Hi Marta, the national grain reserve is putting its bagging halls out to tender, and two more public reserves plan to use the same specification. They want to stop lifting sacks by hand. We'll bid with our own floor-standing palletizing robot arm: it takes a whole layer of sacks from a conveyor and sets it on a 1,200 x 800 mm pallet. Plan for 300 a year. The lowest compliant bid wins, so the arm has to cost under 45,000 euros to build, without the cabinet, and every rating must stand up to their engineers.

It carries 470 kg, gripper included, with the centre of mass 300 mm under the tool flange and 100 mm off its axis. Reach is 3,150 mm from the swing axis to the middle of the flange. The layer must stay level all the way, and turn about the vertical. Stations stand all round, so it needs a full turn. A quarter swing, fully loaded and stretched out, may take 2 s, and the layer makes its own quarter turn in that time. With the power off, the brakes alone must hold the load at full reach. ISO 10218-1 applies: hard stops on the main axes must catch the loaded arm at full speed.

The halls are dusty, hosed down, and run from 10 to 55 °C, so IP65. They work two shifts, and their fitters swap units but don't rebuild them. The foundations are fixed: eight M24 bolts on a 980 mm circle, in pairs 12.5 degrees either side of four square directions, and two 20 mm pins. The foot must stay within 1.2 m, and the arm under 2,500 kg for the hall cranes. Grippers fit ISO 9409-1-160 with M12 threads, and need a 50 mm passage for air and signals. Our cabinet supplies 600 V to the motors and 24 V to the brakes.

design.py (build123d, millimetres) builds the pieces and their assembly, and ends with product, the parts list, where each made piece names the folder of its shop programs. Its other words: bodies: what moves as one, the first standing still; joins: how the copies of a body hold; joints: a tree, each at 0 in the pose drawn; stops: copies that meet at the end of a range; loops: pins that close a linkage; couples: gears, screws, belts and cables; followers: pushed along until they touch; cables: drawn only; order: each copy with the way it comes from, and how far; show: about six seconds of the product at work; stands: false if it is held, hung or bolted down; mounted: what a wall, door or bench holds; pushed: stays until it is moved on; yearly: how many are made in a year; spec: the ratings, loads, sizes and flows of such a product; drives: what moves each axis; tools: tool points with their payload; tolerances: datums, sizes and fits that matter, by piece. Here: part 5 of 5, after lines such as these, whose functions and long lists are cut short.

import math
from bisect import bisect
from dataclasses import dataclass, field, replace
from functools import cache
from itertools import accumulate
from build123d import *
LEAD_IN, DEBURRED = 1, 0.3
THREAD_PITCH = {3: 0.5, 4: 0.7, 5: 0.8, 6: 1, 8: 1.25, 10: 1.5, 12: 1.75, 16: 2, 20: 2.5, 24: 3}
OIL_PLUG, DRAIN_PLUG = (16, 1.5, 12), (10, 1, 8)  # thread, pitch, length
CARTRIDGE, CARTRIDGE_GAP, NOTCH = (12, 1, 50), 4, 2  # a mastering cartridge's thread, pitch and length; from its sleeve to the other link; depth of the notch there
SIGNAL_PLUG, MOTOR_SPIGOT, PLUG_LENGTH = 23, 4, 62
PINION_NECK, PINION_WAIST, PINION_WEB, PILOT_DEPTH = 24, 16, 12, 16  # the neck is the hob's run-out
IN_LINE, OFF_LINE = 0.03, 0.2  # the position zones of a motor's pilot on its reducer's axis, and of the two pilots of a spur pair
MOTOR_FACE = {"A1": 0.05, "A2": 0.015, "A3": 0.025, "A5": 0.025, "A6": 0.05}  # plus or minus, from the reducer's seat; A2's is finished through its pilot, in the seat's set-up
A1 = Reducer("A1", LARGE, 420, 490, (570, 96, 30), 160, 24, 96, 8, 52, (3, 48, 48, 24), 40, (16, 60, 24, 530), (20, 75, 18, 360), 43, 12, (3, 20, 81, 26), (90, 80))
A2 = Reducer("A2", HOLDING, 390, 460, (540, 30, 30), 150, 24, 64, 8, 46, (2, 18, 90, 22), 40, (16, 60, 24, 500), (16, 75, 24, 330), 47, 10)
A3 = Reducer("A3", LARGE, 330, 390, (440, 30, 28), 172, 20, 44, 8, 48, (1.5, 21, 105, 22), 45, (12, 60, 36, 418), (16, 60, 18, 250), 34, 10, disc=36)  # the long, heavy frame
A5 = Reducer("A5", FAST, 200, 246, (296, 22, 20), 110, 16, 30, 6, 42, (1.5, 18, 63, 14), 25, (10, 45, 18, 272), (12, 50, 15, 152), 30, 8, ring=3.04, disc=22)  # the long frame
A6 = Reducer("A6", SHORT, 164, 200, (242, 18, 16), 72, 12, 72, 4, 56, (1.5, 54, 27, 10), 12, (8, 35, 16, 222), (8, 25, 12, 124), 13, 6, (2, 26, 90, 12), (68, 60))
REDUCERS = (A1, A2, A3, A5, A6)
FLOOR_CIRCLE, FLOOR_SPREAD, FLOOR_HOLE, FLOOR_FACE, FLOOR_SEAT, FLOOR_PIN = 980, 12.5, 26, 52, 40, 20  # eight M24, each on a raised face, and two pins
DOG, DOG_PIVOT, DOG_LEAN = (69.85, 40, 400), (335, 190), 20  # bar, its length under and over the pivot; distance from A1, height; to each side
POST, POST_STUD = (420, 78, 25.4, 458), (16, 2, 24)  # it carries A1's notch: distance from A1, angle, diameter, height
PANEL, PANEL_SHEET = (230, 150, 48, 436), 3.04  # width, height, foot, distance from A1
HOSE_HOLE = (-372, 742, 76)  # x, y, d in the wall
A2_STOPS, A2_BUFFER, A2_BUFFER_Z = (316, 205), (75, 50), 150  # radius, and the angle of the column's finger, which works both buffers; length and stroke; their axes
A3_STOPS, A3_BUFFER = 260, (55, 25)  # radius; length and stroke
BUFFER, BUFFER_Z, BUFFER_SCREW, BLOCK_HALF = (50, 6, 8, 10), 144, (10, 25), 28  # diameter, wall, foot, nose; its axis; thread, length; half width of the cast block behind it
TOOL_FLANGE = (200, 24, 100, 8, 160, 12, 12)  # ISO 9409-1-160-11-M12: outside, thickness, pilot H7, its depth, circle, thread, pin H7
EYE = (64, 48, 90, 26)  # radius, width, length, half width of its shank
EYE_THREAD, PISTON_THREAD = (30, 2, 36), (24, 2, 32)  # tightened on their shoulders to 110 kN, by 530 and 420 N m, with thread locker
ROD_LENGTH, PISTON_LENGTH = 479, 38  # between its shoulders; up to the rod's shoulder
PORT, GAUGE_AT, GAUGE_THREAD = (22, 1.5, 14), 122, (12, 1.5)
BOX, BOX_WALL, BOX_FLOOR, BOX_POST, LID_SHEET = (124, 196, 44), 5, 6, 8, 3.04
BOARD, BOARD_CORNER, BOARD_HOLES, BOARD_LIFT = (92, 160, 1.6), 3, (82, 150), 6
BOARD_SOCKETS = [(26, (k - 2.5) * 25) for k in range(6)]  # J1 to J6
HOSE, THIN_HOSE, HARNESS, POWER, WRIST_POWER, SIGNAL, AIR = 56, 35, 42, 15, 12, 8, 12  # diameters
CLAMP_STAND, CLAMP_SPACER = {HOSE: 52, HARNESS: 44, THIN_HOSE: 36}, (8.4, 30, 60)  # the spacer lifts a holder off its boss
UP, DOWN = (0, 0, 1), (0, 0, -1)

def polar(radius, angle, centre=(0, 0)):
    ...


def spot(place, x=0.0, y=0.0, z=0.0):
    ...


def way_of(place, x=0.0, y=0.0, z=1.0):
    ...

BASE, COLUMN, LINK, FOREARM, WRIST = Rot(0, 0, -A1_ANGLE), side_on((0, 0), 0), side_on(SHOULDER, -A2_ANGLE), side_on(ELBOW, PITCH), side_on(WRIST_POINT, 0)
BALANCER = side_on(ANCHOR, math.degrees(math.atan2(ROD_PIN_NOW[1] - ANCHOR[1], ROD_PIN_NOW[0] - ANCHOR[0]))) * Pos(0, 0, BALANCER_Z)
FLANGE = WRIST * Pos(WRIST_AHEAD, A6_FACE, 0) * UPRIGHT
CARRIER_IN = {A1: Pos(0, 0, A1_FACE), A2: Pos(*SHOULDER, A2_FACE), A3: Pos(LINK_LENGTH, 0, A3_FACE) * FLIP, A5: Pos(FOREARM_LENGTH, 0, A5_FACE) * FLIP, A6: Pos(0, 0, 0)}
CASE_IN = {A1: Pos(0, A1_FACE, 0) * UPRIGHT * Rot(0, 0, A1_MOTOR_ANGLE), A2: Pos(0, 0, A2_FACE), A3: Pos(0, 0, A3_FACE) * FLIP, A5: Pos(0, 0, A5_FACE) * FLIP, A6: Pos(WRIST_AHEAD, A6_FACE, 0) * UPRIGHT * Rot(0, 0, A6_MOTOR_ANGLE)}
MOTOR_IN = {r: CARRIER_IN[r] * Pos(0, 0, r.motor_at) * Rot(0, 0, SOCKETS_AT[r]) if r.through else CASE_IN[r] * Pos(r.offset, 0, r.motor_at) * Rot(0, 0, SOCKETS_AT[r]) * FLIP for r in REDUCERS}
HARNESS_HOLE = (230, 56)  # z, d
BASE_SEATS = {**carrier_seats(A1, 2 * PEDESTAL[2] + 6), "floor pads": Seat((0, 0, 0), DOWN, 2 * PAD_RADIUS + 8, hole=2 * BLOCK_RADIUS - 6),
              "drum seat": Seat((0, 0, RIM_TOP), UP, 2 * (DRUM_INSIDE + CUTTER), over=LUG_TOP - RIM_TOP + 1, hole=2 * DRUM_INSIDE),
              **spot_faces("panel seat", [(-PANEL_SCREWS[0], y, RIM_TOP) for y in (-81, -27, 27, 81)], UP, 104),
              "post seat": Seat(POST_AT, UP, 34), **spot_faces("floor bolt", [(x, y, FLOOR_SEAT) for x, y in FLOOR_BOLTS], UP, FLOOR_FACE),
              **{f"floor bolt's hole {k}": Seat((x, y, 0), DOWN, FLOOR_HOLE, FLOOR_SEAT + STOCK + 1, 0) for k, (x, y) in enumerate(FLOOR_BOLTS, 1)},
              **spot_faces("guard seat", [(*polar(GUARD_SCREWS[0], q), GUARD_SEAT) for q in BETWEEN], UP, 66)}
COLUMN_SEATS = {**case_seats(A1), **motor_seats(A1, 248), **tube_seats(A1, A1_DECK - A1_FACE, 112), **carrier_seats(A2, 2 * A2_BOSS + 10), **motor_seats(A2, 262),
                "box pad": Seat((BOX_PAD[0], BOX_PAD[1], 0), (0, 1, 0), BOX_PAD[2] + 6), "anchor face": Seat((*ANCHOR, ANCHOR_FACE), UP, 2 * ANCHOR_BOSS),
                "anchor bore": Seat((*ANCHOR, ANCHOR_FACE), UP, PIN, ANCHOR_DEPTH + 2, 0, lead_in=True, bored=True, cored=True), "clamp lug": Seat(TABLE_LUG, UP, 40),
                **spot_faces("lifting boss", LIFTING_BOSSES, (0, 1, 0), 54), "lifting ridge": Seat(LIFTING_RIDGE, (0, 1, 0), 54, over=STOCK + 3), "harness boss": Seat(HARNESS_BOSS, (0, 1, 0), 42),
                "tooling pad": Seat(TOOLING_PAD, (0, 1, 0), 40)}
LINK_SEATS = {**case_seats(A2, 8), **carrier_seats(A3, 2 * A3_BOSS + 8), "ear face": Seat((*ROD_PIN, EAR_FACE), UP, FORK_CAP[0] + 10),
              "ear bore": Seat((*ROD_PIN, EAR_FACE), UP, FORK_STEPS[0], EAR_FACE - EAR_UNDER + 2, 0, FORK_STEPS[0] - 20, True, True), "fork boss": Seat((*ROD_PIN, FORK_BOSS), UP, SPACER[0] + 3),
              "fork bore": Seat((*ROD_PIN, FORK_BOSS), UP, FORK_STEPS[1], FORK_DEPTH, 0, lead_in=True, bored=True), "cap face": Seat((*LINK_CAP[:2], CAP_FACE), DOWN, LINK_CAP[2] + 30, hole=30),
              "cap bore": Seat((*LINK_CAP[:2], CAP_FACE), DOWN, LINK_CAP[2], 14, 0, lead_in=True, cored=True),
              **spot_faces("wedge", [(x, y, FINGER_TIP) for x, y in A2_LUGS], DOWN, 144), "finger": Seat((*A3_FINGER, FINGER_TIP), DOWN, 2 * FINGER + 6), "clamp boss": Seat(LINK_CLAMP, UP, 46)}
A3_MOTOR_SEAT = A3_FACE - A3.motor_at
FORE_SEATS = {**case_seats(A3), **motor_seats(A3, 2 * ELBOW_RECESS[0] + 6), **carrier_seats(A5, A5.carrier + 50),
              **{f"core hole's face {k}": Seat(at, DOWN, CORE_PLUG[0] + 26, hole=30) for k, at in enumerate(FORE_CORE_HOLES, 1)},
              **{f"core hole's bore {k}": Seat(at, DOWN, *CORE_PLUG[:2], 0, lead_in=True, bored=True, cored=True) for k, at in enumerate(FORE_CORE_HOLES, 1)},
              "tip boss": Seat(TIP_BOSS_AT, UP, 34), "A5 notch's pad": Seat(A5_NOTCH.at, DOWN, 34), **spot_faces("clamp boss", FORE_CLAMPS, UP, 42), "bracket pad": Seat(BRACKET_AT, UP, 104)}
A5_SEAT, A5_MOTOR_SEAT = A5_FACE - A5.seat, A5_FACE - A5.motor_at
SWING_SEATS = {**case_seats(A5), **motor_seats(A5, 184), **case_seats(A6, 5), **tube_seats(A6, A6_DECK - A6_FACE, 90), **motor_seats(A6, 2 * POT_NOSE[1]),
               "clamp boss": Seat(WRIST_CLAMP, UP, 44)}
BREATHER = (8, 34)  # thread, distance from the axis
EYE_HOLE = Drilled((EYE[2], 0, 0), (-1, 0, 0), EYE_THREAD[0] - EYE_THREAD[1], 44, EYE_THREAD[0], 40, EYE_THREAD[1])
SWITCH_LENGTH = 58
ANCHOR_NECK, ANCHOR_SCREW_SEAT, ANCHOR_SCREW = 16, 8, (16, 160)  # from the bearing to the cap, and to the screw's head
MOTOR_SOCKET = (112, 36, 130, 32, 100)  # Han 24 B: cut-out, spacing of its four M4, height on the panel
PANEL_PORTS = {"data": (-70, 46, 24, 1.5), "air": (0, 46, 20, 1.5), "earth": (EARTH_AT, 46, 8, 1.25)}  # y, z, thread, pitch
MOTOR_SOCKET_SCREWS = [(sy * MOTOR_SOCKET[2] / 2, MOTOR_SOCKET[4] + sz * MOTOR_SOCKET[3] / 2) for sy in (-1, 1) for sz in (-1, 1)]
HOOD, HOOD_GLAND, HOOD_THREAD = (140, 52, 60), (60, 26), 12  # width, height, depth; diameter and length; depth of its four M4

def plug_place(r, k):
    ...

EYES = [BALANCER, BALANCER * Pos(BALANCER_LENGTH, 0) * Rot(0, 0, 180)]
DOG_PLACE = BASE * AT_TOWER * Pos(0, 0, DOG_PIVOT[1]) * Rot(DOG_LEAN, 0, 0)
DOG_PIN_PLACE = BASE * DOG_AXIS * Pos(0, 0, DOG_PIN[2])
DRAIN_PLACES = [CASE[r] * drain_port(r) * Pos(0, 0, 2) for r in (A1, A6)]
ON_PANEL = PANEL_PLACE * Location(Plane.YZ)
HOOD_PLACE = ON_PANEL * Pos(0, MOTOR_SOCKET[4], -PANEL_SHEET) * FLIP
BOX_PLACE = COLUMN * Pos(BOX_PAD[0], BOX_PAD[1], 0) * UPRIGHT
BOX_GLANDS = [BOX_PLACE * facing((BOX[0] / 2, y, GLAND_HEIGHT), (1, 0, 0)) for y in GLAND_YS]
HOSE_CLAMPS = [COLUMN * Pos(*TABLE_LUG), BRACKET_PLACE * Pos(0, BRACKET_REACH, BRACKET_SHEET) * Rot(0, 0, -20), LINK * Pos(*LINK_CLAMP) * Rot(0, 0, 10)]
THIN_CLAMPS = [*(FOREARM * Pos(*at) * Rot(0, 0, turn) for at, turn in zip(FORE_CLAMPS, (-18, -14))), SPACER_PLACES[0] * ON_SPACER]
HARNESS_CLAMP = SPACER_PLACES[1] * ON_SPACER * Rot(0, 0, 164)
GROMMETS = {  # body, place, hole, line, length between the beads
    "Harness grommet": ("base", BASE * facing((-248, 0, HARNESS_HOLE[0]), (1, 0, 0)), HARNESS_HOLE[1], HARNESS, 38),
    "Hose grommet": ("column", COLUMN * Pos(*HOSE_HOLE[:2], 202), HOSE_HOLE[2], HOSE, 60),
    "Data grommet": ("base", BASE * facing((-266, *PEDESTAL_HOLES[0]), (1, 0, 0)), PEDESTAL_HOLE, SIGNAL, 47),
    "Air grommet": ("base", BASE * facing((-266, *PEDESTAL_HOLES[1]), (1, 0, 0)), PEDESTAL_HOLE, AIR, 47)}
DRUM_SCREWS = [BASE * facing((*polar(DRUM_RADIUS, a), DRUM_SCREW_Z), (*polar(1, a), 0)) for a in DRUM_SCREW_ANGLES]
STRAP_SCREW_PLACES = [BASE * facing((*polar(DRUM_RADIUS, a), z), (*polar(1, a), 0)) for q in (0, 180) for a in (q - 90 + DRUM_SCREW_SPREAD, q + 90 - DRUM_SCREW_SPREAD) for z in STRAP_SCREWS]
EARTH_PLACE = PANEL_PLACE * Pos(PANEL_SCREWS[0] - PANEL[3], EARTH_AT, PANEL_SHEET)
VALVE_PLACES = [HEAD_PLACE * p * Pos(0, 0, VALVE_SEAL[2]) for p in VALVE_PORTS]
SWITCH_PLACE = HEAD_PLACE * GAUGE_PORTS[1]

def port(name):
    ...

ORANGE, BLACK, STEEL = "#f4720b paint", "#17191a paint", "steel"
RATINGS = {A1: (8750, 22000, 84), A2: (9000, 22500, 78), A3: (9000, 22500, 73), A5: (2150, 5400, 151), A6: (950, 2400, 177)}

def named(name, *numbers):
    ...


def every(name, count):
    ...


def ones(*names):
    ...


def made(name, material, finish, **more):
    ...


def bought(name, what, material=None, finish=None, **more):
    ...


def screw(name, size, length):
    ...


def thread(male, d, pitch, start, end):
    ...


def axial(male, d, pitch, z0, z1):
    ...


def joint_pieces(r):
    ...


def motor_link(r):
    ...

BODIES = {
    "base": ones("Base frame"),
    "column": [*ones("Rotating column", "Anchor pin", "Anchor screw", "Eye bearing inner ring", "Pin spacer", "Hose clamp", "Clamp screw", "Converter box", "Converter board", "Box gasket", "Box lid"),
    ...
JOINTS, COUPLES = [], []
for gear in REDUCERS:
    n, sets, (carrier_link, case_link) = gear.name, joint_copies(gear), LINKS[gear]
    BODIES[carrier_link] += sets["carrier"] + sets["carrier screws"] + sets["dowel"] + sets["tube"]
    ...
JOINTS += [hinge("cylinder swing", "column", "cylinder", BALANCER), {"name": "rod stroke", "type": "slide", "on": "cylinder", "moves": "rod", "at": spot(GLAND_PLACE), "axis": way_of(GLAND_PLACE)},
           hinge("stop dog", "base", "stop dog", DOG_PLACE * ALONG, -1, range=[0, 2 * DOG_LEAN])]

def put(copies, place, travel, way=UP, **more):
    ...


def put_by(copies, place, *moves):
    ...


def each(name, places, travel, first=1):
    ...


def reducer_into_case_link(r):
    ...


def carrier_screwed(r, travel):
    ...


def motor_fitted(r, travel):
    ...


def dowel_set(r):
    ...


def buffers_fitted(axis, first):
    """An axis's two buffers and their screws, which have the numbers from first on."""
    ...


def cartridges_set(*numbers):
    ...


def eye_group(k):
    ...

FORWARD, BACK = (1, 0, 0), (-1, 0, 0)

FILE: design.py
CYLINDER_STEPS = [
    # The rear eye is screwed tight first, and the head is then welded on square to it; the breather goes in after honing and washing
    {"put": ["Barrel-1"]}, put(["Barrel cap-1"], BALANCER, 20, BACK), eye_group(1), put(["@eye 1"], BALANCER, 50, BACK), put(["Cylinder head-1"], BALANCER, 30, FORWARD),
    put_by(["Breather-1"], BALANCER, (-10, 0, 0), (0, 60, 0)),
    {"group": "piston", "steps": [{"put": ["Piston-1"]}, put(["Piston seal-1"], BALANCER, 50, BACK), {"put": every("Piston guide ring", 2), "in_place": "wound"}, put(["Hub O-ring-1"], BALANCER, 30, FORWARD),
                                  put(["Piston rod-1"], BALANCER, 60, FORWARD)]},
    put(["@piston"], BALANCER, 450, FORWARD),
    {"group": "gland", "steps": [{"put": ["Rod gland-1"]}, put(["Gland O-ring-1"], BALANCER, 30, BACK), put(["Rod seal-1"], BALANCER, 50, FORWARD), put(["Rod wiper-1"], BALANCER, 30, FORWARD),
                                 {"put": every("Rod guide ring", 2), "in_place": "wound"}]}, put(["@gland"], BALANCER, 220, FORWARD),
    put(every("Gland screw", 6), BALANCER, 50, FORWARD), {"group": "bellows", "steps": [{"put": ["Rod bellows-1"]}, put(["Bellows clip-1"], BALANCER, 20, BACK), put(["Rod clip-1"], BALANCER, 20, FORWARD)]},
    put(["@bellows"], BALANCER, 180, FORWARD), eye_group(2), put(["@eye 2"], BALANCER, 50, FORWARD),
    *each("Valve seal", VALVE_PLACES, 20), put(["Filling valve-1"], VALVE_PLACES[0], 30), put(["Bursting disc-1"], VALVE_PLACES[1], 30), put(["Pressure gauge-1", *every("Bleed plug", 2)], BALANCER, 30),
    put(["Pressure switch-1"], SWITCH_PLACE, 30)]
ORDER = [
    {"put": ["Base frame-1"]}, put(ones("Harness grommet", "Data grommet", "Air grommet"), BASE, 90, BACK), put(every("Window guard", 4), BASE, 150), put(every("Guard screw", 8), BASE, 150), dowel_set(A1),
    put(["Gauge post-1"], BASE, 70), {"group": "dog", "steps": [{"put": ["Stop dog-1"]}, put(["A1 stop buffer-1"], DOG_PLACE, 120)]}, put(["@dog"], DOG_PLACE, 260), put(["Stop pin-1"], DOG_PIN_PLACE, 160),
    {"group": "column", "steps": [{"put": ["Rotating column-1"]}, put(["Hose grommet-1"], COLUMN, 120), *reducer_into_case_link(A1), put(["Drain plug-1"], DRAIN_PLACES[0], 20), dowel_set(A2)]},
    put(["@column"], BASE, 120), carrier_screwed(A1, 400), put(["A1 tube seal-1"], BASE, 500), put(every("Oil plug", 2), BASE, 520),
    put(["Clamp spacer-2"], BASE, 400), put(["Harness clamp-1"], BASE, 400), put(["Spacer screw-2"], BASE, 400), *motor_fitted(A1, 560),
    {"group": "link arm", "steps": [{"put": ["Link arm-1"]}, *reducer_into_case_link(A2), put(named("Oil plug", 3, 4, 5, 6), LINK, 250), put(["Core hole cap-1"], LINK, 30, DOWN), dowel_set(A3),
                                    *buffers_fitted("A2", 1), put(["Hose clamp-3"], LINK, 150), put(["Clamp screw-3"], LINK, 160)]},
    put(["@link arm"], COLUMN, 400), carrier_screwed(A2, 400), *motor_fitted(A2, 620),
    {"group": "forearm", "steps": [{"put": ["Forearm-1"]}, put(every("Core plug", 2), FOREARM, 30, DOWN), *reducer_into_case_link(A3), put(named("Oil plug", 11, 12), FOREARM, 120, DOWN), put(named("Oil plug", 7, 8), FOREARM, 130), *motor_fitted(A3, 160),
                                   *buffers_fitted("A3", 3), dowel_set(A5),
                                   put(["Hose bracket-1"], FOREARM, 30), put(every("Bracket screw", 2), FOREARM, 40), put(["Hose clamp-2", *every("Thin hose clamp", 2)], FOREARM, 40), put(named("Clamp screw", 2, 4, 5), FOREARM, 120)]},
    put(["@forearm"], FOREARM, 400, DOWN), carrier_screwed(A3, 300),
    {"group": "wrist", "steps": [{"put": ["Swing frame-1"]}, *reducer_into_case_link(A5), *reducer_into_case_link(A6), {"group": "flange", "steps": [{"put": ["Tool flange-1"]}, dowel_set(A6)]},
                                 put(["@flange"], FLANGE, 40, DOWN), carrier_screwed(A6, 50), put(["A6 tube seal-1"], FLANGE, 30), put(named("Oil plug", 9, 10), FLANGE, 30), put(named("Oil plug", 13, 14), WRIST, 30, DOWN),
                                 *motor_fitted(A5, 240), *motor_fitted(A6, 240),
                                 put(["Drain plug-2"], DRAIN_PLACES[1], 40), put(["Clamp spacer-1"], WRIST, 30), put(["Thin hose clamp-3"], WRIST, 30), put(["Spacer screw-1"], WRIST, 140)]},
    put(["@wrist"], WRIST, 400, DOWN), put(["A5 pressure ring-1"], FOREARM, 200), carrier_screwed(A5, 200),
    {"group": "counterbalance", "steps": CYLINDER_STEPS},
    {**put_by(["@counterbalance"], BALANCER * Rot(0, 0, -9), (-190, 0, 0), (0, 0, 300)), "turn": {"at": spot(EYES[1]), "axis": way_of(BALANCER), "angle": -9}},
    put(["Fork pin-1"], LINK, 180), put(every("Fork pin screw", 4), LINK, 40), put(["Anchor pin-1"], COLUMN, 140), put(["Anchor screw-1"], COLUMN, 180),
    put_by(every("Accumulator seal", 2), BALANCER, (-20, 0, 0), (0, 0, 250)), put_by(every("Accumulator", 2), BALANCER, (-20, 0, 0), (0, 0, 250)),
    put(["Hose clamp-1"], COLUMN, 40), put(["Clamp screw-1"], COLUMN, 120),
    {"group": "box", "steps": [{"put": ["Converter box-1"]}, put(every("Cable gland", 6), BOX_PLACE, 30, FORWARD)]}, put(["@box"], BASE, 150), put(every("Sealing washer", 2), BASE, 70), put(every("Box screw", 2), BASE, 70), put(["Converter board-1"], BASE, 70),
    put(every("Board screw", 6), BASE, 70), put(["Box gasket-1"], BASE, 30), put(every("Lid spacer", 4), BASE, 30), put(["Box lid-1"], BASE, 30), put(every("Lid screw", 4), BASE, 30),
    {"group": "panel", "steps": [{"put": ["Connector panel-1"]}, put(ones("Data socket X31", "Air coupling", "Earth stud"), ON_PANEL, 40), put(["Toothed washer-1"], ON_PANEL, 30, DOWN),
                                 put(ones("Data socket X31 nut", "Air coupling nut", "Earth stud nut"), ON_PANEL, 30, DOWN)]},
    put(["@panel"], ON_PANEL, 150), put(every("Panel screw", 2), BASE, 40), put_by(["Earth terminal-1"], BASE, (0, 0, 12), (24, 0, 0), (0, 0, 140)),
    put_by(["Toothed washer-2"], BASE, (0, 0, 12), (6, 0, 0), (0, 0, 158), (-200, 0, 0)), put_by(["Earth screw-1"], BASE, (0, 0, 170), (-200, 0, 0)),
    put(["Socket hood-1"], BASE, 100), put(["Motor socket X30-1"], ON_PANEL, 40), put(every("Socket screw", 4), ON_PANEL, 50),
    {"group": "front shell", "steps": [{"put": ["Front drum shell-1"]}, put(every("Drum strap", 2), BASE, 60, BACK), *each("Strap screw", STRAP_SCREW_PLACES[:4], 30)]}, put(["@front shell"], BASE, 600, FORWARD),
    put(["Rear drum shell-1"], BASE, 600, BACK), *each("Strap screw", STRAP_SCREW_PLACES[4:], 30, 5), *each("Drum screw", DRUM_SCREWS, 30), *cartridges_set(1, 2, 3, 4, 5)]


# ---------------------------------------------------------------- cables
def cable(d, *stations, finish="black rubber"):
    """A station is (body, place, x, y, z), or with a direction in that place after it; others head from the station before to the one after."""
    points = [Vector(spot(s[1], *s[2:5])) for s in stations]
    ways = [Vector(way_of(s[1], *s[5])) if len(s) > 5 else points[min(k + 1, len(points) - 1)] - points[max(k - 1, 0)] for k, s in enumerate(stations)]
    return {"d": d, "finish": finish, "through": [[s[0], [round(v, 1) for v in p], [round(v, 3) for v in w.normalized()]] for s, p, w in zip(stations, points, ways)]}


def on(link, *points):
    name = {id(BASE): "base", id(COLUMN): "column", id(LINK): "link arm", id(FOREARM): "forearm", id(WRIST): "wrist"}[id(link)]
    return [(name, link, *p) for p in points]


def into_plug(r, k):
    return motor_link(r), plug_place(r, k), 0, 0, PLUG_LENGTH, DOWN


def out_of_gland(k):
    return [("column", BOX_PLACE, *BOARD_SOCKETS[k], BOX_FLOOR + BOARD_LIFT + 9, FORWARD), ("column", BOX_GLANDS[k], 0, 0, -9, UP), ("column", BOX_GLANDS[k], 0, 0, 26, UP)]


def through_clamp(link, place, hose, way=1):
    return link, place, 0, 0, CLAMP_STAND[hose], (way, 0, 0)


def through_grommet(name):
    body, place, _, _, length = GROMMETS[name]
    return [(body, place, 0, 0, z, UP) for z in (0, length)]


SPLICE = ("column", HARNESS_CLAMP, 30, 0, CLAMP_STAND[HARNESS], FORWARD)  # where the harness fans out, in a moulded boot
HOSE_MOUTH = (*HOSE_HOLE[:2], 110)
ELBOW_END, WRIST_END = through_clamp("forearm", HOSE_CLAMPS[1], HOSE), through_clamp("wrist", THIN_CLAMPS[2], THIN_HOSE)

# Supply, all from the cabinet:
#   600 V link, one inverter a motor, through X30: A1 to A3 22 A rated, 60 A peak, on 4 x 6 mm2; A5 13 A rated, 36 A peak, and A6 8 A rated, 23 A peak, on 4 x 2.5 mm2
#   24 V for the brakes, 8 A, through X30 on a screened pair in each motor cable: A1 and A3 1.3 A each, A2 2.2 A, A5 and A6 0.8 A each
#   24 V for the resolver converter, 0.3 A, through X31 with the RS-485 pair; the converter makes 5 V and 3.3 V
#   Each resolver (4 V, 10 kHz, 15 mA) and winding sensor has a screened cable to the converter's J1 to J5
#   The counterbalance's pressure switch, 24 V, 10 mA, goes through X30 to an input of the cabinet
#   Tool signals, 24 V: through the eight free poles of X31 and the data cable, then on a cable of their own to the flange
#   The two-channel stop circuit lies in the cabinet: it cuts the inverters and the brakes' 24 V
#   Protective earth: the stud on the panel, and a core in each motor cable. Tool air: 10 bar, from the coupling to the flange
CABLES = [
    # Motor harness: from the hood's gland through the pedestal, and up the tube in A1, in which it twists, to its holder in the column
    cable(HARNESS, ("base", HOOD_PLACE, 0, 0, 17, UP), ("base", HOOD_PLACE, 0, 0, HOOD[2] + HOOD_GLAND[1], UP), *through_grommet("Harness grommet"), *on(BASE, (-145, 0, HARNESS_HOLE[0], FORWARD), (-42, 0, 272, (1, 0, 1)), (0, 0, 375, UP)),
          *on(COLUMN, (0, 644, 0, (0, 1, 0)), (-44, 750, -13, (-0.96, 1, -0.28))), ("column", HARNESS_CLAMP, -40, 0, CLAMP_STAND[HARNESS], FORWARD), SPLICE),
    cable(POWER, SPLICE, *on(COLUMN, (-285, 800, -55, (-0.8, 0.15, 0.6)), (-305, 815, 5, (0.3, 0.3, 1)), (-255, 860, 45, (0.7, 0.8, 0))), into_plug(A1, 0)),
    cable(POWER, SPLICE, *on(COLUMN, (-280, 796, -135, (0, 0, -1)), (-210, 808, -200, (1, 0.2, 0)), (-50, 860, -170), (200, 1000, -110), (320, 1060, -90)), into_plug(A2, 0)),
    cable(28, SPLICE, *on(COLUMN, (-325, 770, -40, (-0.7, -0.3, 0.62)), (*HOSE_HOLE[:2], 80, UP), (*HOSE_MOUTH, UP))),
    cable(5, SPLICE, *on(COLUMN, (-255, 835, -72, (0, 1, 0)), (-190, 885, -70), (-20, 960, -20), (20, 1060, 110), (20, 1090, 200)), ("cylinder", SWITCH_PLACE, 0, 0, SWITCH_LENGTH, DOWN)),
    # Data and air: up the tube in A1, beside the harness
    cable(SIGNAL, ("base", port("data"), 0, 0, -17, DOWN), *on(BASE, (-340, 48, 173)), *through_grommet("Data grommet"), *on(BASE, (-100, 26, 180), (8, 28, 330, UP)), *on(COLUMN, (-6, 680, -31, (0, 1, 0)), (-10, 780, -64), (-60, 900, -68), (-150, 1000, -68)),
          *((*s[:5], [-v for v in s[5]]) for s in out_of_gland(5)[::-1])),
    cable(AIR, ("base", port("air"), 0, 0, -17, DOWN), *through_grommet("Air grommet"), *on(BASE, (-100, -26, 175), (16, -25, 330, UP)), *on(COLUMN, (30, 680, 0, (0, 1, 0)), (10, 800, -35), (-150, 850, -50), (-290, 810, -10), (*HOSE_MOUTH, UP)), finish="blue plastic"),
    # Tool signals: they leave the data cable in the column, in a moulded boot, for the hose
    cable(6, *on(COLUMN, (-10, 780, -64, (-0.24, 0.97, -0.16)), (-150, 856, -66), (-282, 800, -22), (*HOSE_MOUTH, UP))),
    # Earth: from the stud to the base frame; its terminal on the stud is left out
    cable(5, ("base", port("earth"), 0, 0, -17, DOWN), ("base", EARTH_PLACE, -38, -20, 42, (0, -1, 0)), ("base", EARTH_PLACE, -22, -56, 22, (0.7, 0, -0.7)), ("base", EARTH_PLACE, 0, -24, 4.5, (0, 1, 0)), finish="green plastic"),
    # Resolvers
    cable(SIGNAL, *out_of_gland(0), *on(COLUMN, (-244, 980, 68), (-226, 874, 50)), into_plug(A1, 1)),
    cable(SIGNAL, *out_of_gland(4), *on(COLUMN, (-215, 950, -50), (-100, 900, -95), (150, 950, -100), (320, 1000, -110)), into_plug(A2, 1)),
    *(cable(SIGNAL, *out_of_gland(k), *on(COLUMN, (-242, 950, 62 - 26 * k), (-290, 830, 50 - 20 * k), (*HOSE_MOUTH, UP))) for k in (1, 2, 3)),
    # The hose with the cables of A3, A5 and A6, the tool signals and the air. From its holder on A2 to the one on the forearm it lies free, 1850 long, and feeds in and out of the link arm's bowl.
    # The shortest way that clears the castings is 1770 at the most; with the rest it bends to no less than R180 over all of A3's range
    cable(HOSE, *on(COLUMN, (*HOSE_MOUTH, UP)), through_grommet("Hose grommet")[1], *on(COLUMN, (-335, 700, 420), (-200, 655, 495)), through_clamp("column", HOSE_CLAMPS[0], HOSE), *on(COLUMN, (230, 665, 495), (410, 760, 470)),
          through_clamp("link arm", HOSE_CLAMPS[2], HOSE), *on(LINK, (360, 3, 358), (810, 0, 333), (1090, 0, 343, (1, 0.06, 0.11)), (1300, 31, 370, (1, 0.11, 0.05)), (1470, 17, 346, (0.9, -0.26, -0.38))),
          *on(FOREARM, (47, 268, 267, (0.7, 0.4, -0.58))), ELBOW_END),
    cable(POWER, ELBOW_END, *on(FOREARM, (316, 215, 90), (300, 220, -90), (190, 130, A3_MOTOR_SEAT - 120)), into_plug(A3, 0)),
    cable(SIGNAL, ELBOW_END, *on(FOREARM, (301, 222, 100), (280, 220, -90), (190, 100, A3_MOTOR_SEAT - 130)), into_plug(A3, 1)),
    cable(THIN_HOSE, ELBOW_END, *on(FOREARM, (360, 152, 172)), through_clamp("forearm", THIN_CLAMPS[0], THIN_HOSE), *on(FOREARM, (720, 54, 212)), through_clamp("forearm", THIN_CLAMPS[1], THIN_HOSE),
          *on(FOREARM, (1040, 5, 245)), *on(WRIST, (90, -20, 246)), WRIST_END),
    *(cable(d, WRIST_END, *on(WRIST, (268, 0, 165), (225, 45 + 14 * k, 10), (185, 62 + 14 * k, -110), (124, 36 - 42 * k, A5_MOTOR_SEAT - 58)), into_plug(A5, k)) for k, d in enumerate((WRIST_POWER, SIGNAL))),
    *(cable(d, WRIST_END, *on(WRIST, (262, -40, 200 - 22 * k)), into_plug(A6, k)) for k, d in enumerate((WRIST_POWER, SIGNAL))),
    cable(AIR, WRIST_END, *on(WRIST, (268, -10, 175), (255, 20, 45), (288, -50, 0, (0, -1, 0))), ("flange", FLANGE, -10, 0, -TOOL_FLANGE[1], DOWN), finish="blue plastic"),
    cable(6, WRIST_END, *on(WRIST, (272, -20, 176, (0.1, 0.15, -1)), (264, 8, 54), (290, -50, 12, (0, -1, 0))), ("flange", FLANGE, -10, -12, -TOOL_FLANGE[1], DOWN)),
]

CARTRIDGE_NAME = "mastering cartridge M12 x 1 with sprung gauge pin and cap"
PIECES = {
    **made("Base frame", "ductile iron", ORANGE), **made("Rotating column", "ductile iron", ORANGE), **made("Link arm", "ductile iron", ORANGE), **made("Forearm", "aluminium A356", ORANGE),
    **made("Swing frame", "aluminium A356", ORANGE), **made("Tool flange", "alloy steel 42CrMo4", "blackened steel"),
    **made("Front drum shell", "steel DC01", BLACK), **made("Rear drum shell", "steel DC01", BLACK), **made("Window guard", "steel DC01", BLACK), **made("Connector panel", "steel DC01", BLACK),
    **made("Drum strap", "mild steel S235", BLACK), **made("A5 pressure ring", "structural steel S355", ORANGE),
    **bought("Drum screw", "ISO7380 M6x10"), **bought("Strap screw", "ISO7380 M6x10"), **bought("Guard screw", "ISO7380 M6x10"), **bought("Box screw", "ISO7380 M6x16"), **screw("Panel screw", 8, 20),
    **screw("Socket screw", 4, 16), **screw("Earth screw", 8, 20), **bought("Earth terminal", "ring terminal DIN 46234 8-16", "copper"),
    **bought("Toothed washer", "toothed lock washer DIN 6798 A 8.4", "spring steel", "zinc steel"),
    **bought("Motor socket X30", "keyed bulkhead socket, size 24 B, 690 V 70 A", "aluminium", "grey paint", grams=450),
    **bought("Socket hood", "sealed rear hood, size 24 B, IP65, with strain-relief gland M50", "aluminium", "grey paint", grams=600,
             threads=[thread(False, 4, THREAD_PITCH[4], (x, y - MOTOR_SOCKET[4], 0), (x, y - MOTOR_SOCKET[4], HOOD_THREAD)) for x, y in MOTOR_SOCKET_SCREWS]),
    **{k: v for key, name, what in (("data", "Data socket X31", "keyed round bulkhead socket M24 x 1.5, 12 poles"), ("air", "Air coupling", "bulkhead air coupling M20 x 1.5"), ("earth", "Earth stud", "earth stud M8"))
       for k, v in (bought(name, what, "brass", "nickel", threads=axial(True, *PANEL_PORTS[key][2:], 0, -PANEL_SHEET - 14))
                    | bought(name + " nut", "lock nut for " + what, "brass", "nickel", threads=axial(False, *PANEL_PORTS[key][2:], 0, 5))).items()},
    **{k: v for gear in REDUCERS for k, v in joint_pieces(gear).items()},
    **made("Balancer eye", "steel C45", BLACK, threads=[thread(False, *EYE_THREAD[:2], EYE_HOLE.at, (EYE[2] - EYE_HOLE.thread, 0, 0))]),
    **{k: v for ring in ("outer", "inner") for k, v in bought(f"Eye bearing {ring} ring", "spherical plain bearing GE 50 TXE-2LS, sealed, PTFE fabric, maintenance-free", STEEL).items()},
    **bought("Eye circlip", "circlip DIN 472 75 x 2.5", "spring steel", "blackened steel", flexible=True), **made("Pin spacer", "steel C45", "blackened steel"),
    **made("Barrel cap", "structural steel S355", BLACK, threads=axial(True, *EYE_THREAD[:2], -4, -EYE_THREAD[2])), **made("Barrel", "structural steel S355", BLACK), **made("Cylinder head", "structural steel S355", BLACK),
    **bought("Breather", "sintered breather plug M8, flush", "bronze", threads=axial(True, BREATHER[0], 1.25, 0, -8)), **made("Rod gland", "ductile iron", BLACK), **screw("Gland screw", 10, 35),
    **made("Piston", "ductile iron", STEEL, threads=axial(False, *PISTON_THREAD[:2], 0, PISTON_LENGTH)),
    **made("Piston rod", "alloy steel 42CrMo4", "chrome", threads=axial(True, *PISTON_THREAD[:2], -4, -PISTON_THREAD[2]) + axial(True, *EYE_THREAD[:2], ROD_LENGTH + 4, ROD_LENGTH + EYE_THREAD[2])),
    **bought("Gland O-ring", "O-ring 75 x 5, 90 Shore", "rubber NBR", "black rubber"), **bought("Hub O-ring", "O-ring 39 x 5, 90 Shore", "rubber NBR", "black rubber"),
    **bought("Piston seal", "hydraulic piston seal 80 x 64.5 x 6.3, 400 bar", "TPU", "blue plastic"), **bought("Rod seal", "hydraulic U-cup rod seal 40 x 50 x 8, 400 bar", "TPU", "blue plastic"),
    **bought("Rod wiper", "hydraulic rod wiper 40 x 48 x 5", "TPU", "blue plastic"),
    **bought("Piston guide ring", "guide tape 9.5 x 1.5, bronze-filled, cut for bore 80", "PTFE", "brown plastic", flexible=True),
    **bought("Rod guide ring", "guide tape 9.5 x 1.5, bronze-filled, cut for rod 40", "PTFE", "brown plastic", flexible=True),
    **bought("Rod bellows", "rod bellows 40 x 56, 70 to 400 long", "rubber CR", "black rubber"), **bought("Bellows clip", "ear hose clip 62", "stainless steel"), **bought("Rod clip", "ear hose clip 46", "stainless steel"),
    **bought("Accumulator", "diaphragm accumulator 2.5 l, 330 bar, nitrogen", STEEL, BLACK, grams=8500, threads=axial(True, *PORT[:2], 0, -PORT[2])),
    **bought("Accumulator seal", "bonded sealing washer M22", STEEL, "zinc steel"), **bought("Valve seal", "bonded sealing washer M16", STEEL, "zinc steel"),
    **bought("Pressure gauge", "pressure gauge 63, 0 to 400 bar", "stainless steel", "white paint", grams=220, threads=axial(True, *GAUGE_THREAD, 0, -12)),
    **bought("Bleed plug", "hexagon screw plug DIN 909 M12 x 1.5", STEEL, "zinc steel", threads=axial(True, *GAUGE_THREAD, 0, -10)),
    **bought("Pressure switch", "pressure switch 24 V, opens under 100 bar, rated 400 bar, with cable", "stainless steel", grams=110, threads=axial(True, *GAUGE_THREAD, 0, -12)),
    **bought("Filling valve", "filling valve M16 x 1.5 with let-down screw, 400 bar", STEEL, "zinc steel", threads=axial(True, *OIL_PLUG[:2], 0, -12)),
    **bought("Bursting disc", "bursting disc plug M16 x 1.5, 315 bar", STEEL, "zinc steel", threads=axial(True, *OIL_PLUG[:2], 0, -12)),
    **made("Anchor pin", "alloy steel 42CrMo4", "zinc steel"), **screw("Anchor screw", *ANCHOR_SCREW), **made("Fork pin", "alloy steel 42CrMo4", "zinc steel"), **screw("Fork pin screw", 6, 20),
    **made("Stop dog", "structural steel S355", "zinc steel"), **bought("Stop pin", "hardened dowel pin ISO 8735 25 x 140, with pulling thread", STEEL), **screw("Stop screw", *BUFFER_SCREW),
    **bought("A1 stop buffer", "polyurethane buffer sleeve 64.5 x 88 x 110", "TPU", "#e8e2d0 plastic"),
    **{k: v for axis, (length, stroke), finish in (("A2", A2_BUFFER, "#e8e2d0 paint"), ("A3", A3_BUFFER, ORANGE))
       for k, v in bought(f"{axis} stop buffer", f"one-shot crash buffer {BUFFER[0]} x {length} with polyurethane nose, 150 kN over {stroke} mm", "aluminium", finish).items()},
    **bought("Core plug", "cup plug DIN 443 50", STEEL, ORANGE),
    **bought("Oil plug", "magnetic oil plug DIN 906 M16 x 1.5", STEEL, "blackened steel", threads=axial(True, *OIL_PLUG[:2], 0, -OIL_PLUG[2])),
    **bought("Drain plug", "magnetic oil plug DIN 906 M10 x 1", STEEL, "blackened steel", threads=axial(True, *DRAIN_PLUG[:2], 0, -DRAIN_PLUG[2])),
    **bought("Mastering cartridge", CARTRIDGE_NAME, "stainless steel", threads=axial(True, *CARTRIDGE[:2], CARTRIDGE_GAP, CARTRIDGE_GAP + CARTRIDGE[2])),
    **bought("Gauge pin", CARTRIDGE_NAME, "stainless steel"), **bought("Gauge spring", CARTRIDGE_NAME, "stainless steel"),
    **made("Gauge post", "steel C45", "blackened steel", threads=axial(True, *POST_STUD[:2], -2 * POST_STUD[1], -POST_STUD[2])), **bought("Core hole cap", "rubber plug 50", "rubber EPDM", "black rubber"),
    **made("Hose bracket", "mild steel S235", BLACK), **screw("Bracket screw", 8, 25), **screw("Clamp screw", 8, 20),
    **bought("Clamp spacer", "spacer 8.4 x 30 x 60", "aluminium", BLACK), **screw("Spacer screw", 8, 20 + CLAMP_SPACER[2]),
    **bought("Hose clamp", f"ball-joint conduit holder {HOSE}", "PA6", "black plastic"), **bought("Thin hose clamp", f"conduit holder {THIN_HOSE}", "PA6", "black plastic"),
    **bought("Harness clamp", f"conduit holder {HARNESS}", "PA6", "black plastic"),
    **made("Converter box", "aluminium 6061-T6", BLACK), **made("Box lid", "aluminium 5052-H32", BLACK), **made("Box gasket", "foam", "black rubber"), **made("Converter board", "FR4", "green"),
    **screw("Board screw", 3, 8), **screw("Lid screw", 4, 12), **bought("Cable gland", "GLAND M16"),
    **bought("Lid spacer", "spacer 4.3 x 8 x 2", "stainless steel"), **bought("Sealing washer", "bonded sealing washer M6", STEEL, "zinc steel"),
    **{k: v for name, (_, _, hole, line, _) in GROMMETS.items() for k, v in bought(name, f"slit rubber grommet {hole} x {line}", "rubber EPDM", "black rubber").items()},
}


PLACED = {**{f"{r.name} motor pilot": OFF_LINE if r.spur else IN_LINE for r in REDUCERS}, "A1 case pilot": OFF_LINE, "A6 case pilot": OFF_LINE}  # the other reducer pilots that a pinion meshes by are datums

def held_close(datums, seats):
    """A casting's drawing: a face and a pilot as datums; the pilots of its reducers and motors, and the motors' faces, whose places and tilts set the pinions' mesh."""
    pilots_held = [{"at": [round(v, 1) for v in Vector(s.at) - Vector(s.up) * (s.depth + LEAD_IN) / 2], "d": s.d, "size": "H7", "ra": 1.6, **({"position": PLACED[name]} if name in PLACED else {})}
                   for name, s in seats.items() if name.endswith("pilot")]
    faces_held = [{"at": [round(v, 1) for v in spot(MOTOR_IN[r], r.motor.circle / 2)], "place": MOTOR_FACE[r.name], "ra": 1.6} for r in REDUCERS if f"{r.name} motor face" in seats]
    return {"general": "ISO 2768-mK", "datums": datums, "features": pilots_held + faces_held}


def case_datums(r):
    return [spot(CASE_IN[r], r.case_screws[3] / 2, 0, r.seat), spot(CASE_IN[r], r.pilot / 2, 0, r.seat + PILOT_DEPTH / 2)]


TOLERANCES = {"Base frame": held_close([(*polar(FLOOR_CIRCLE / 2, FLOOR_SPREAD / 2), 0), spot(CARRIER_IN[A1], A1.carrier / 2, 0, A1.spigot / 2)], BASE_SEATS),
              "Rotating column": held_close([spot(CARRIER_IN[A2], 0, A2.carrier / 2 - 8), spot(CARRIER_IN[A2], A2.carrier / 2, 0, A2.spigot / 2)], COLUMN_SEATS), "Link arm": held_close(case_datums(A2), LINK_SEATS),
              "Forearm": held_close(case_datums(A3), FORE_SEATS), "Swing frame": held_close(case_datums(A5), SWING_SEATS)}

product = {
    "name": "Five-axis palletizing robot arm, 470 kg",
    "yearly": 300,
    "pieces": PIECES,
    "bodies": BODIES,
    "joins": [["Barrel cap-1", "Barrel-1", "weld"], ["Cylinder head-1", "Barrel-1", "weld"], ["Core hole cap-1", "Link arm-1", "press"],
              *([f"{name}-1", BODIES[body][0], "press"] for name, (body, *_) in GROMMETS.items()),
              *([f"Eye bearing outer ring-{k}", f"Balancer eye-{k}", "press"] for k in (1, 2)), ["Rod bellows-1", "Rod gland-1", "press"], ["Bellows clip-1", "Rod bellows-1", "clamp"],
              ["Rod clip-1", "Rod bellows-1", "clamp"], ["Gland O-ring-1", "Rod gland-1", "press"], ["Piston seal-1", "Piston-1", "press"],
              ["A1 stop buffer-1", "Stop dog-1", "press"], ["Stop pin-1", "Base frame-1", "press"], *([plug, "Forearm-1", "press"] for plug in every("Core plug", 2)),
              *([f"{r.name} cable tube-1", f"{r.name} reducer carrier-1", "press"] for r in (A1, A6)), ["A1 tube seal-1", "Rotating column-1", "press"], ["A6 tube seal-1", "Swing frame-1", "press"],
              *([f"{r.name} dowel-1", link, "press"] for r, link in zip(REDUCERS, ones("Base frame", "Rotating column", "Link arm", "Forearm", "Tool flange")))],
    "joints": JOINTS,
    "couples": COUPLES,
    "loops": [{"between": ["rod", "link arm"], "at": spot(EYES[1]), "axis": way_of(BALANCER)}],
    "stops": [{"joint": "stop dog", "at": at, "between": ["Stop dog-1", "Base frame-1"]} for at in (0, 2 * DOG_LEAN)],
    "followers": [{"joint": "stop dog", "between": ["A1 stop buffer-1", "Rotating column-1"], "pushed": True}],
    "drives": [{"joint": r.name, "by": ones(f"{r.name} motor stator", f"{r.name} motor rotor"), "rated": RATINGS[r][0], "peak": RATINGS[r][1], "speed": RATINGS[r][2], "brake": True} for r in REDUCERS],
    "tools": [{"on": "Tool flange-1", "at": spot(FLANGE, z=-TOOL_FLANGE[1]), "payload_kg": 470}],
    "cables": CABLES,
    "order": ORDER,
    "show": [{"move": {"A1": a1, "A2": a2, "A3": a3, "A5": -a2 - a3, "A6": a6}, "seconds": seconds}
             for a1, a2, a3, a6, seconds in ((0, 70, 8, 0, 1.3), (0, 30, 5, 0, 0.8), (-100, 35, 0, 100, 1.5), (-100, 80, -10, 180, 1), (0, 0, 0, 0, 1.8))],
    "tolerances": TOLERANCES,
    "stands": False,
    "mounted": ["Base frame-1"],
    "spec": {"grams": 2150000, "ip": 65, "volts": 600, "watts": 9000, "ambient": 55, "mates": [["Tool flange-1", "PCD 160"]], "loads": [{"in": "Barrel-1", "bar": 250}]},
}
